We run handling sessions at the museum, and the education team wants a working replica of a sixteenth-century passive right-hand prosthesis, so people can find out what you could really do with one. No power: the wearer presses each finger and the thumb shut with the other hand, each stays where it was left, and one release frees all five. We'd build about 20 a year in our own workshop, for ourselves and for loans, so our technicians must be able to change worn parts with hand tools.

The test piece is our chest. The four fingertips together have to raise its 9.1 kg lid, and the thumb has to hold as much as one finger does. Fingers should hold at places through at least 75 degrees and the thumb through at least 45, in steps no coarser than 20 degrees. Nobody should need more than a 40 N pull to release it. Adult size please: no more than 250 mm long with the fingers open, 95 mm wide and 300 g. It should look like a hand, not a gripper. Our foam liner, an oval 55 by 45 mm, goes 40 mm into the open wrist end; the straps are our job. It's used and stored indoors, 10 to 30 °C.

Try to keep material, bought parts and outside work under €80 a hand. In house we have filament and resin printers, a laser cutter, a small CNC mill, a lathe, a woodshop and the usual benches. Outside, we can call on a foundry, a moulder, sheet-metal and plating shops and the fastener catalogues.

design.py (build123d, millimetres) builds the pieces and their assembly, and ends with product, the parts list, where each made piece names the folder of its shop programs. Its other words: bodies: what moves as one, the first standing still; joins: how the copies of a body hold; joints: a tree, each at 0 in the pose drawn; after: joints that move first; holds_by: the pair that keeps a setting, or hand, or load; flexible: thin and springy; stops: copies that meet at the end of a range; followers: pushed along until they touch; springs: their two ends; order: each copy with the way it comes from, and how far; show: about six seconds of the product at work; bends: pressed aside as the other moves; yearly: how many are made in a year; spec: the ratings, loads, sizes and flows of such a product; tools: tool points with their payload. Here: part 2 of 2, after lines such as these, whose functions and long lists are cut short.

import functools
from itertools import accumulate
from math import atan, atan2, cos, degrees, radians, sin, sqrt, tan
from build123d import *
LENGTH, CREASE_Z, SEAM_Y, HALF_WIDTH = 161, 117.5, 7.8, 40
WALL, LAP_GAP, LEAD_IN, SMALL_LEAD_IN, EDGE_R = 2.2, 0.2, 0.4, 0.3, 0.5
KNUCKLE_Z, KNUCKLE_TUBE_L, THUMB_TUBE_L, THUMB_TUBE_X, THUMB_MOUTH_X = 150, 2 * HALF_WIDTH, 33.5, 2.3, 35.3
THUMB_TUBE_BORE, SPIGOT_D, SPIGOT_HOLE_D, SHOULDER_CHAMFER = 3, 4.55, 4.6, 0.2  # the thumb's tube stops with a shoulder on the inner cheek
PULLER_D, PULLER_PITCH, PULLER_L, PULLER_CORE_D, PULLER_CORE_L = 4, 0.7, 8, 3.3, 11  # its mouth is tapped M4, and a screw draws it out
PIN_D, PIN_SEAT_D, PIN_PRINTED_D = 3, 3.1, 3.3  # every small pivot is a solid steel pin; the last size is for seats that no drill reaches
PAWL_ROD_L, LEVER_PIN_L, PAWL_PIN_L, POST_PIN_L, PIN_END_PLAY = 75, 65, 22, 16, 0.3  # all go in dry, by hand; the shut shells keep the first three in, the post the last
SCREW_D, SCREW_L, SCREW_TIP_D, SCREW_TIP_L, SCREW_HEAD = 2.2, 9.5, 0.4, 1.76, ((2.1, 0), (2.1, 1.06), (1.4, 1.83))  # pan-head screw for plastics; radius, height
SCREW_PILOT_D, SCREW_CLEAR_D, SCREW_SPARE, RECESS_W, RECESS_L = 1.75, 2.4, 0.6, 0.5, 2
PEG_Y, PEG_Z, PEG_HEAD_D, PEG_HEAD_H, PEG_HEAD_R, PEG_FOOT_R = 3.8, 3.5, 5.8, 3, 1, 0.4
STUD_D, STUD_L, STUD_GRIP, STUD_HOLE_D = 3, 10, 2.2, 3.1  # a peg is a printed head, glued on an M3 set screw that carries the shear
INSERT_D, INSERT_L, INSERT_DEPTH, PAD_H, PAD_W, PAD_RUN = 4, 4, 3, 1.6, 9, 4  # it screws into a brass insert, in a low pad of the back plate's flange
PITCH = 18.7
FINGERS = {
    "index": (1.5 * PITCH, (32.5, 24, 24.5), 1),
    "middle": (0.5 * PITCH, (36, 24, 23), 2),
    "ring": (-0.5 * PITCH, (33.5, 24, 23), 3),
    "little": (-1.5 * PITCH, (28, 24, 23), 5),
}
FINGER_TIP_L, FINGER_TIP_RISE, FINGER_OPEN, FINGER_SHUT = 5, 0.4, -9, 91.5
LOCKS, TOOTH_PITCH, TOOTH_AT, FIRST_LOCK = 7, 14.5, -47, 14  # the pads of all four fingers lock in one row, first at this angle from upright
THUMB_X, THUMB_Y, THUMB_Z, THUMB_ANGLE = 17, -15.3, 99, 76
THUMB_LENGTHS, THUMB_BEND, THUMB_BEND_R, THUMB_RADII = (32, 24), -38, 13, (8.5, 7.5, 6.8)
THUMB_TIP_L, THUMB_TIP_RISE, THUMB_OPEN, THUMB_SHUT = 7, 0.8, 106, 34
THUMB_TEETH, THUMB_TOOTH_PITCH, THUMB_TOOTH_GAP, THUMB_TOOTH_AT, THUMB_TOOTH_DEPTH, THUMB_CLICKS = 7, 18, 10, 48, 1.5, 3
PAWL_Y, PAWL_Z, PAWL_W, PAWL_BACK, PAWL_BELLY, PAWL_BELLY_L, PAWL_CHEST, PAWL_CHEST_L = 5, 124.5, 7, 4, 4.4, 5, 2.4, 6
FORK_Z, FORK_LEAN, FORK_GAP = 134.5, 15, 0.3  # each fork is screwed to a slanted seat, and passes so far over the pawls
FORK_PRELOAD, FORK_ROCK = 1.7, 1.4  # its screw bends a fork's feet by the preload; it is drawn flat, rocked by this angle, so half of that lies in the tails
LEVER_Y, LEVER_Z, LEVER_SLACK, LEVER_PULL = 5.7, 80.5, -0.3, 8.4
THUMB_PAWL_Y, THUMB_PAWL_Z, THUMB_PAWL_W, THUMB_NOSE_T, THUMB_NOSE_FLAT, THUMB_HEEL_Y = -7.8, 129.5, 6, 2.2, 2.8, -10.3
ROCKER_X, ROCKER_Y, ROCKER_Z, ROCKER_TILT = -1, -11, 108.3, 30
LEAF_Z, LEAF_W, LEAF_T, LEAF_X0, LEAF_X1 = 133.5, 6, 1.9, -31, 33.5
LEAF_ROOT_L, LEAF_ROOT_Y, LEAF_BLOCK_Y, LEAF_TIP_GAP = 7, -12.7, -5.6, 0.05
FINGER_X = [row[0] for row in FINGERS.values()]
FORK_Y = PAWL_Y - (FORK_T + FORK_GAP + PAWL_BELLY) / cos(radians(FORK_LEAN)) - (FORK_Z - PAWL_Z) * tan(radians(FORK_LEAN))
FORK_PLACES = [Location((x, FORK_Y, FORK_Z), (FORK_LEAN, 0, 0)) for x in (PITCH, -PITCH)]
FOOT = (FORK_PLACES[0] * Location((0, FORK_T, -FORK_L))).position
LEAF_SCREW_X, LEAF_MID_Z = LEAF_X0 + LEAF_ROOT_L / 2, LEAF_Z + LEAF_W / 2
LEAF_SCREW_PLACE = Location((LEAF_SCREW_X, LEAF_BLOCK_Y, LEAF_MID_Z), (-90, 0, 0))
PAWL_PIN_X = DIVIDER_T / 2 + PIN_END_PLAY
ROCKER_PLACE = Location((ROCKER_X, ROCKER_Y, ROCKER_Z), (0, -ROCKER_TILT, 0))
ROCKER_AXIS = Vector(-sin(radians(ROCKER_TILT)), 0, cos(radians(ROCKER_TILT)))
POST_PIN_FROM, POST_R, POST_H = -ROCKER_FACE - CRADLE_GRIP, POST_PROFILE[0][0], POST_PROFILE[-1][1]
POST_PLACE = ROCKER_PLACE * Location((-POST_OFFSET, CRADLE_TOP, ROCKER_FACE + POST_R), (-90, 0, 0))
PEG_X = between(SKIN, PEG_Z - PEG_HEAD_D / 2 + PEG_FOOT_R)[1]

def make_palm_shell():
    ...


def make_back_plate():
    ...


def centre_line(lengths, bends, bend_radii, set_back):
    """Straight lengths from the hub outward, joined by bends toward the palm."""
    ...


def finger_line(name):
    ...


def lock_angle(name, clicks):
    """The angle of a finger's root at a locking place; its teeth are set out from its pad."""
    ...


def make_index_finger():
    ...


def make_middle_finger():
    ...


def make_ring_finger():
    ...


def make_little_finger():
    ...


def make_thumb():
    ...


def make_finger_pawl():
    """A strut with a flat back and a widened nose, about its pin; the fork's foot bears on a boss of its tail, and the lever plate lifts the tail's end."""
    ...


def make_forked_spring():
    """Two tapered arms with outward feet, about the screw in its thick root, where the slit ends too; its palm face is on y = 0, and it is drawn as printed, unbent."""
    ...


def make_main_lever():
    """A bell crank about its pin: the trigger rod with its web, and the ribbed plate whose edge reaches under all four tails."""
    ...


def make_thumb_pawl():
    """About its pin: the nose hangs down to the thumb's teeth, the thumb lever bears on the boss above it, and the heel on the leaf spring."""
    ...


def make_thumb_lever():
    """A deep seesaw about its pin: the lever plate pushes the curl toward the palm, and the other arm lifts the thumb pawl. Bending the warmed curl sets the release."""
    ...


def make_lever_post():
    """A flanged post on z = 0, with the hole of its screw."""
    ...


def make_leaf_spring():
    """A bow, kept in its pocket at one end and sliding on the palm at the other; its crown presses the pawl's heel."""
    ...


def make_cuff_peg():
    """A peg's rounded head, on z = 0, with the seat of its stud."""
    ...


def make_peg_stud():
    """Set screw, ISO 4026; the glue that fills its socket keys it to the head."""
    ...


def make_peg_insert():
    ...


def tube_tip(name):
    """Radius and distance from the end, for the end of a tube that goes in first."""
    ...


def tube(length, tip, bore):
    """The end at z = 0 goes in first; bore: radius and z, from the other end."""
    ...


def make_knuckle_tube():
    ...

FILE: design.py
def make_thumb_tube():
    end, thread, core = THUMB_TUBE_L, THUMB_TUBE_L - PULLER_L, THUMB_TUBE_L - PULLER_CORE_L
    return tube(end, tube_tip("thumb"), [(PULLER_D / 2, end), (PULLER_D / 2, thread), (PULLER_CORE_D / 2, thread), (PULLER_CORE_D / 2, core), (THUMB_TUBE_BORE / 2, core),
                                         (THUMB_TUBE_BORE / 2, 0)])


def plain_pin(length):
    with BuildPart() as pin:
        Cylinder(PIN_D / 2, length, align=(Align.CENTER, Align.CENTER, Align.MIN))
        chamfer(pin.edges().filter_by(GeomType.CIRCLE), SMALL_LEAD_IN)
    return pin.part


def make_pawl_rod():
    return plain_pin(PAWL_ROD_L)


def make_lever_pin():
    return plain_pin(LEVER_PIN_L)


def make_pawl_pin():
    return plain_pin(PAWL_PIN_L)


def make_post_pin():
    return plain_pin(POST_PIN_L)


def make_spring_screw():
    top = SCREW_HEAD[-1][1]
    with BuildPart() as screw:
        with BuildSketch(Plane.XZ):
            Polygon((0, -SCREW_L), (SCREW_TIP_D / 2, -SCREW_L), (SCREW_D / 2, SCREW_TIP_L - SCREW_L), (SCREW_D / 2, 0), *SCREW_HEAD, (0, top), align=None)
        revolve(axis=Axis.Z)
        with BuildSketch(Plane.XY.offset(top)):
            Rectangle(RECESS_L, RECESS_W)
            Rectangle(RECESS_W, RECESS_L)
        extrude(amount=-RECESS_L / 2, mode=Mode.SUBTRACT)
    return screw.part


def knuckle(name):
    return Location((FINGERS[name][0], 0, KNUCKLE_Z), (FINGER_ANGLES[name], 0, 0))


def turned(x, y, z):
    """A point or direction of the hand, as it stands."""
    return [-y, x, z]


def pad(place, line, tip_l):
    """Where a digit bears on what it holds, and the way in which a load there turns it toward the back of the hand."""
    at = (place * Location(line @ (1 - tip_l / line.length))).position
    return Vector(turned(*at)), Vector(turned(*(at - place.position).cross(Vector(1, 0, 0)).normalized()))


STANCE, ALONG_X = Location((0, 0, 0), (0, 0, 90)), (0, 90, 0)
FINGER_ANGLES = {name: lock_angle(name, row[2]) for name, row in FINGERS.items()}
PAWL_PIVOTS = [(x, PAWL_Y, PAWL_Z) for x in FINGER_X]
LEVER_PIVOT, THUMB_PAWL_PIVOT, THUMB_PIVOT = (0, LEVER_Y, LEVER_Z), (THUMB_X, THUMB_PAWL_Y, THUMB_PAWL_Z), (THUMB_X, THUMB_Y, THUMB_Z)
THUMB_PLACE = Location(THUMB_PIVOT, (THUMB_ANGLE, 0, 0))
SCREW_PLACES = [*[place * Rotation(90, 0, 0) for place in FORK_PLACES], LEAF_SCREW_PLACE, POST_PLACE * Location((0, 0, POST_H))]
PEG_PLACES = [Location((side * PEG_X, PEG_Y, PEG_Z), (0, side * 90, 0)) for side in (1, -1)]

if __name__ == "__main__":
    pawl, fork, screw = make_finger_pawl(), make_forked_spring(), make_spring_screw()
    peg, stud, insert = make_cuff_peg(), make_peg_stud(), make_peg_insert()
    assembly = Compound(children=[
        STANCE * make_palm_shell(),  # Palm shell-1
        STANCE * make_back_plate(),  # Back plate-1
        STANCE * knuckle("index") * make_index_finger(),  # Index finger-1
        STANCE * knuckle("middle") * make_middle_finger(),  # Middle finger-1
        STANCE * knuckle("ring") * make_ring_finger(),  # Ring finger-1
        STANCE * knuckle("little") * make_little_finger(),  # Little finger-1
        STANCE * THUMB_PLACE * make_thumb(),  # Thumb-1
        STANCE * Location((-HALF_WIDTH, 0, KNUCKLE_Z), ALONG_X) * make_knuckle_tube(),  # Knuckle tube-1
        STANCE * Location((THUMB_TUBE_X, THUMB_Y, THUMB_Z), ALONG_X) * make_thumb_tube(),  # Thumb tube-1
        *[STANCE * Location(at) * pawl for at in PAWL_PIVOTS],  # Finger pawl
        *[STANCE * place * Rotation(-FORK_ROCK, 0, 0) * fork for place in FORK_PLACES],  # Forked spring
        STANCE * Location(LEVER_PIVOT) * make_main_lever(),  # Main lever-1
        STANCE * Location(THUMB_PAWL_PIVOT) * make_thumb_pawl(),  # Thumb pawl-1
        STANCE * ROCKER_PLACE * make_thumb_lever(),  # Thumb lever-1
        STANCE * POST_PLACE * make_lever_post(),  # Lever post-1
        STANCE * ROCKER_PLACE * Location((0, 0, POST_PIN_FROM)) * make_post_pin(),  # Post pin-1
        STANCE * Location((0, 0, LEAF_Z)) * make_leaf_spring(),  # Leaf spring-1
        STANCE * Location((-PAWL_ROD_L / 2, PAWL_Y, PAWL_Z), ALONG_X) * make_pawl_rod(),  # Pawl rod-1
        STANCE * Location((-LEVER_PIN_L / 2, LEVER_Y, LEVER_Z), ALONG_X) * make_lever_pin(),  # Lever pin-1
        STANCE * Location((PAWL_PIN_X, THUMB_PAWL_Y, THUMB_PAWL_Z), ALONG_X) * make_pawl_pin(),  # Pawl pin-1
        *[STANCE * place * screw for place in SCREW_PLACES],  # Spring screw
        *[STANCE * place * peg for place in PEG_PLACES],  # Cuff peg
        *[STANCE * place * Location((0, 0, STUD_GRIP)) * stud for place in PEG_PLACES],  # Peg stud
        *[STANCE * place * Location((0, 0, -INSERT_DEPTH)) * insert for place in PEG_PLACES],  # Peg insert
    ])

GREY, ORANGE, BLUE = "#a4a4a6 plastic", "#ff6a0a plastic", "#14148c plastic"
PRINTED = {"Palm shell": GREY, "Back plate": GREY, "Index finger": ORANGE, "Middle finger": ORANGE, "Ring finger": ORANGE, "Little finger": ORANGE, "Thumb": ORANGE,
           "Finger pawl": BLUE, "Forked spring": ORANGE, "Main lever": ORANGE, "Thumb pawl": ORANGE, "Thumb lever": ORANGE, "Lever post": BLUE, "Leaf spring": ORANGE, "Cuff peg": ORANGE}
DIGITS = {name: f"{name.capitalize()} finger-1" for name in FINGERS}
PAWLS = {name: f"Finger pawl-{k + 1}" for k, name in enumerate(FINGERS)}
FORKS = {name: f"Forked spring-{k // 2 + 1}" for k, name in enumerate(FINGERS)}
INDEX_SIDE, LITTLE_SIDE, PALM_SIDE, BACK_SIDE = turned(1, 0, 0), turned(-1, 0, 0), turned(0, -1, 0), turned(0, 1, 0)
FORK_SIDE = turned(0, -cos(radians(FORK_LEAN)), -sin(radians(FORK_LEAN)))
FINGER_SIDE = turned(0, -sqrt(0.5), sqrt(0.5))  # the hubs slide in along the underside of the stop rib
LID_KG = 9.1  # the lid that the four fingertips raise together
TIP_NEWTONS = LID_KG * 9.81 / len(FINGERS)
FINGER_PADS = {DIGITS[name]: pad(knuckle(name), finger_line(name), FINGER_TIP_L) for name in FINGERS}
THUMB_PAD, THUMB_SHUTS = pad(THUMB_PLACE, centre_line(THUMB_LENGTHS, (THUMB_BEND,), (THUMB_BEND_R,), 0), THUMB_TIP_L)

product = {
    "name": "Passive ratchet hand, printed replica",
    "yearly": 20,
    "pieces": {
        # The three springs stay bent for life, so they are PETG, which bears more heat and strain than PLA, and at rest they carry under a quarter of its strength
        **{name: {"folder": name.lower().replace(" ", "_"), "finish": finish, **({"material": "PETG", "flexible": True} if "spring" in name else {"material": "PLA"})}
           for name, finish in PRINTED.items()},
        "Knuckle tube": {"folder": "knuckle_tube", "material": "aluminium 6061-T6", "finish": "aluminium"},
        "Thumb tube": {"folder": "thumb_tube", "material": "aluminium 6061-T6", "finish": "aluminium"},
        "Pawl rod": {"folder": "pawl_rod", "material": "stainless steel 303", "finish": "stainless steel"},
        "Lever pin": {"folder": "lever_pin", "material": "stainless steel 303", "finish": "stainless steel"},
        "Pawl pin": {"bought": f"ISO2338 {PIN_D}x{PAWL_PIN_L}"},
        "Post pin": {"bought": f"ISO2338 {PIN_D}x{POST_PIN_L}"},
        "Spring screw": {"bought": f"TAPPING {SCREW_D}x{SCREW_L}"},
        "Peg stud": {"bought": f"ISO4026 M{STUD_D}x{STUD_L}"},
        "Peg insert": {"bought": f"INSERT M{STUD_D}x{INSERT_L}"},
    },
    "bodies": {
        "hand": ["Palm shell-1", "Back plate-1"],  # with its pegs unscrewed and the fingers open, the back plate swings 90 degrees about the knuckle tube for service
        **{name: [copy] for name, copy in DIGITS.items()},
        **{f"{name} pawl": [copy] for name, copy in PAWLS.items()},
        "thumb": ["Thumb-1"], "thumb pawl": ["Thumb pawl-1"], "thumb lever": ["Thumb lever-1"], "main lever": ["Main lever-1"],
    },
    "joins": [
        ["Knuckle tube-1", "Palm shell-1", "press"], ["Thumb tube-1", "Palm shell-1", "press"],
        *[[f"Cuff peg-{k}", f"Peg stud-{k}", "glue"] for k in (1, 2)],
        *[[f"Peg insert-{k}", "Back plate-1", "press"] for k in (1, 2)],
    ],
    "joints": [
        # The locking faces are square to the thrust, so that no load forces a pawl out: the trigger frees about half of the lid's weight, and a heavier load is set down first
        # The springs, through pawls and thumb lever, return the trigger to within its slack when it is let go
        {"name": "trigger", "type": "hinge", "on": "hand", "moves": "main lever", "at": turned(*LEVER_PIVOT), "axis": INDEX_SIDE, "range": [LEVER_SLACK, LEVER_PULL], "holds_by": "hand"},
        # No digit has an opening spring. With the trigger pulled, the fingers of a hanging hand fall open, and the thumb, beside the trigger, is pushed open by the hand that pulls
        # A digit clicks shut without the trigger
        *[{"name": name, "type": "hinge", "on": "hand", "moves": name, "at": turned(x, 0, KNUCKLE_Z), "axis": LITTLE_SIDE, "range": [angle - FINGER_SHUT, angle - FINGER_OPEN],
           "after": {"trigger": LEVER_PULL, **({"thumb": THUMB_OPEN - THUMB_ANGLE} if x > 0 else {})}, "holds_by": [PAWLS[name], DIGITS[name]]}
          for x, (name, angle) in zip(FINGER_X, FINGER_ANGLES.items())],
        {"name": "thumb", "type": "hinge", "on": "hand", "moves": "thumb", "at": turned(*THUMB_PIVOT), "axis": INDEX_SIDE, "range": [THUMB_SHUT - THUMB_ANGLE, THUMB_OPEN - THUMB_ANGLE],
         "after": {"trigger": LEVER_PULL}, "holds_by": ["Thumb pawl-1", "Thumb-1"]},
        # Pawls and thumb lever have no stops of their own: teeth and trigger slot end their travel, inside these ranges
        *[{"name": f"{name} pawl", "type": "hinge", "on": "hand", "moves": f"{name} pawl", "at": turned(*at), "axis": LITTLE_SIDE, "range": [0, 7]} for name, at in zip(FINGERS, PAWL_PIVOTS)],
        {"name": "thumb lever", "type": "hinge", "on": "hand", "moves": "thumb lever", "at": turned(ROCKER_X, ROCKER_Y, ROCKER_Z), "axis": turned(*ROCKER_AXIS), "range": [-2, 7]},
        {"name": "thumb pawl", "type": "hinge", "on": "hand", "moves": "thumb pawl", "at": turned(*THUMB_PAWL_PIVOT), "axis": INDEX_SIDE, "range": [0, 9]},
    ],
    "followers": [
        *[{"joint": f"{name} pawl", "between": [PAWLS[name], DIGITS[name], "Main lever-1"], "toward": -1} for name in FINGERS],
        {"joint": "thumb lever", "between": ["Thumb lever-1", "Main lever-1"], "toward": -1},
        {"joint": "thumb pawl", "between": ["Thumb pawl-1", "Thumb-1", "Thumb lever-1"], "toward": -1},
    ],
    "bends": [*[[FORKS[name], PAWLS[name]] for name in FINGERS], ["Leaf spring-1", "Thumb pawl-1"]],
    "springs": [
        *[{"copy": FORKS[name], "from": ["hand", turned(PITCH if x > 0 else -PITCH, FORK_Y, FORK_Z)], "to": [f"{name} pawl", turned(x, FOOT.Y - FORK_PRELOAD, FOOT.Z)]} for name, x in zip(FINGERS, FINGER_X)],
        {"copy": "Leaf spring-1", "from": ["hand", turned(LEAF_SCREW_X, LEAF_ROOT_Y, LEAF_MID_Z)], "to": ["thumb pawl", turned(THUMB_X, THUMB_HEEL_Y, LEAF_MID_Z)]},
    ],
    "stops": [
        *[{"joint": "trigger", "at": end, "between": ["Main lever-1", "Palm shell-1"]} for end in (LEVER_SLACK, LEVER_PULL)],
        *[{"joint": name, "at": angle - FINGER_SHUT, "between": [DIGITS[name], "Palm shell-1"]} for name, angle in FINGER_ANGLES.items()],
        *[{"joint": name, "at": angle - FINGER_OPEN, "between": [DIGITS[name], "Back plate-1"]} for name, angle in FINGER_ANGLES.items()],
        *[{"joint": "thumb", "at": end - THUMB_ANGLE, "between": ["Thumb-1", "Palm shell-1"]} for end in (THUMB_OPEN, THUMB_SHUT)],
    ],
    "tools": [{"on": copy, "at": list(at), "payload_kg": LID_KG / len(FINGERS)} for copy, (at, _) in FINGER_PADS.items()],
    "spec": {
        "grams": 210,
        "loads": [
            *[{"on": copy, "newtons": TIP_NEWTONS, "at": list(at), "way": list(opens)} for copy, (at, opens) in FINGER_PADS.items()],
            {"on": "Thumb-1", "newtons": TIP_NEWTONS, "at": list(THUMB_PAD), "way": list(-THUMB_SHUTS)},
            {"joint": "trigger", "newtons": 40},
        ],
    },
    "order": [
        {"put": ["Palm shell-1"]},
        {"put": ["Thumb-1"], "path": [turned(0, 16, -3), turned(0, 24, -18), turned(0, 50, 0)]},
        {"put": ["Thumb tube-1"], "from": INDEX_SIDE, "travel": 45},
        {"group": "seesaw", "steps": [{"put": ["Thumb lever-1"]}, {"put": ["Post pin-1"], "from": turned(*ROCKER_AXIS), "travel": 12}]},
        {"put": ["@seesaw"], "from": BACK_SIDE, "travel": 40},
        {"put": ["Lever post-1"], "from": BACK_SIDE, "travel": 30},
        {"put": ["Spring screw-4"], "from": BACK_SIDE, "travel": 30},
        {"put": ["Leaf spring-1"], "path": [turned(0, 0, LEAF_W + 0.5), turned(0, 30, 0)]},
        {"put": ["Spring screw-3"], "from": BACK_SIDE, "travel": 30},
        {"put": ["Thumb pawl-1"], "from": BACK_SIDE, "travel": 30},
        {"put": ["Pawl pin-1"], "path": [turned(-PAWL_PIN_L, 0, 0), turned(0, 30, 0)]},
        {"group": "back", "steps": [
            {"put": ["Back plate-1"]},
            {"put": ["Peg insert-1"], "from": INDEX_SIDE, "travel": 8},
            {"put": ["Peg insert-2"], "from": LITTLE_SIDE, "travel": 8},
            {"put": ["Main lever-1"], "from": PALM_SIDE, "travel": 30},
            {"put": ["Lever pin-1"], "from": INDEX_SIDE, "travel": 75},
            {"put": list(PAWLS.values()), "from": PALM_SIDE, "travel": 30},
            {"put": ["Pawl rod-1"], "from": INDEX_SIDE, "travel": 80},
            {"put": ["Forked spring-1", "Forked spring-2"], "from": FORK_SIDE, "travel": 30},
            {"put": ["Spring screw-1", "Spring screw-2"], "from": FORK_SIDE, "travel": 30},
        ]},
        {"put": ["@back"], "from": BACK_SIDE, "travel": 70},
        *[{"put": [copy], "from": FINGER_SIDE, "travel": 40} for copy in list(DIGITS.values())[::-1]],
        {"put": ["Knuckle tube-1"], "from": INDEX_SIDE, "travel": 90},
        {"group": "index peg", "steps": [{"put": ["Cuff peg-1"]}, {"put": ["Peg stud-1"], "from": LITTLE_SIDE, "travel": 5}]},
        {"put": ["@index peg"], "from": INDEX_SIDE, "travel": 12},
        {"group": "little peg", "steps": [{"put": ["Cuff peg-2"]}, {"put": ["Peg stud-2"], "from": INDEX_SIDE, "travel": 5}]},
        {"put": ["@little peg"], "from": LITTLE_SIDE, "travel": 12},
    ],
    "show": [
        {"move": {"trigger": LEVER_PULL}, "seconds": 0.6},
        {"move": {**{name: row[2] * TOOTH_PITCH for name, row in FINGERS.items()}, "thumb": THUMB_TOOTH_PITCH}, "seconds": 1.3},
        {"move": {"trigger": 0}, "seconds": 0.4},
        {"move": {name: (FINGERS[name][2] - 6) * TOOTH_PITCH for name in ("ring", "little")}, "seconds": 1.4},
        {"move": {name: (FINGERS[name][2] - 4) * TOOTH_PITCH for name in ("index", "middle")}, "seconds": 1.2},
        {"move": {"thumb": -THUMB_TOOTH_PITCH}, "seconds": 1.1},
    ],
}
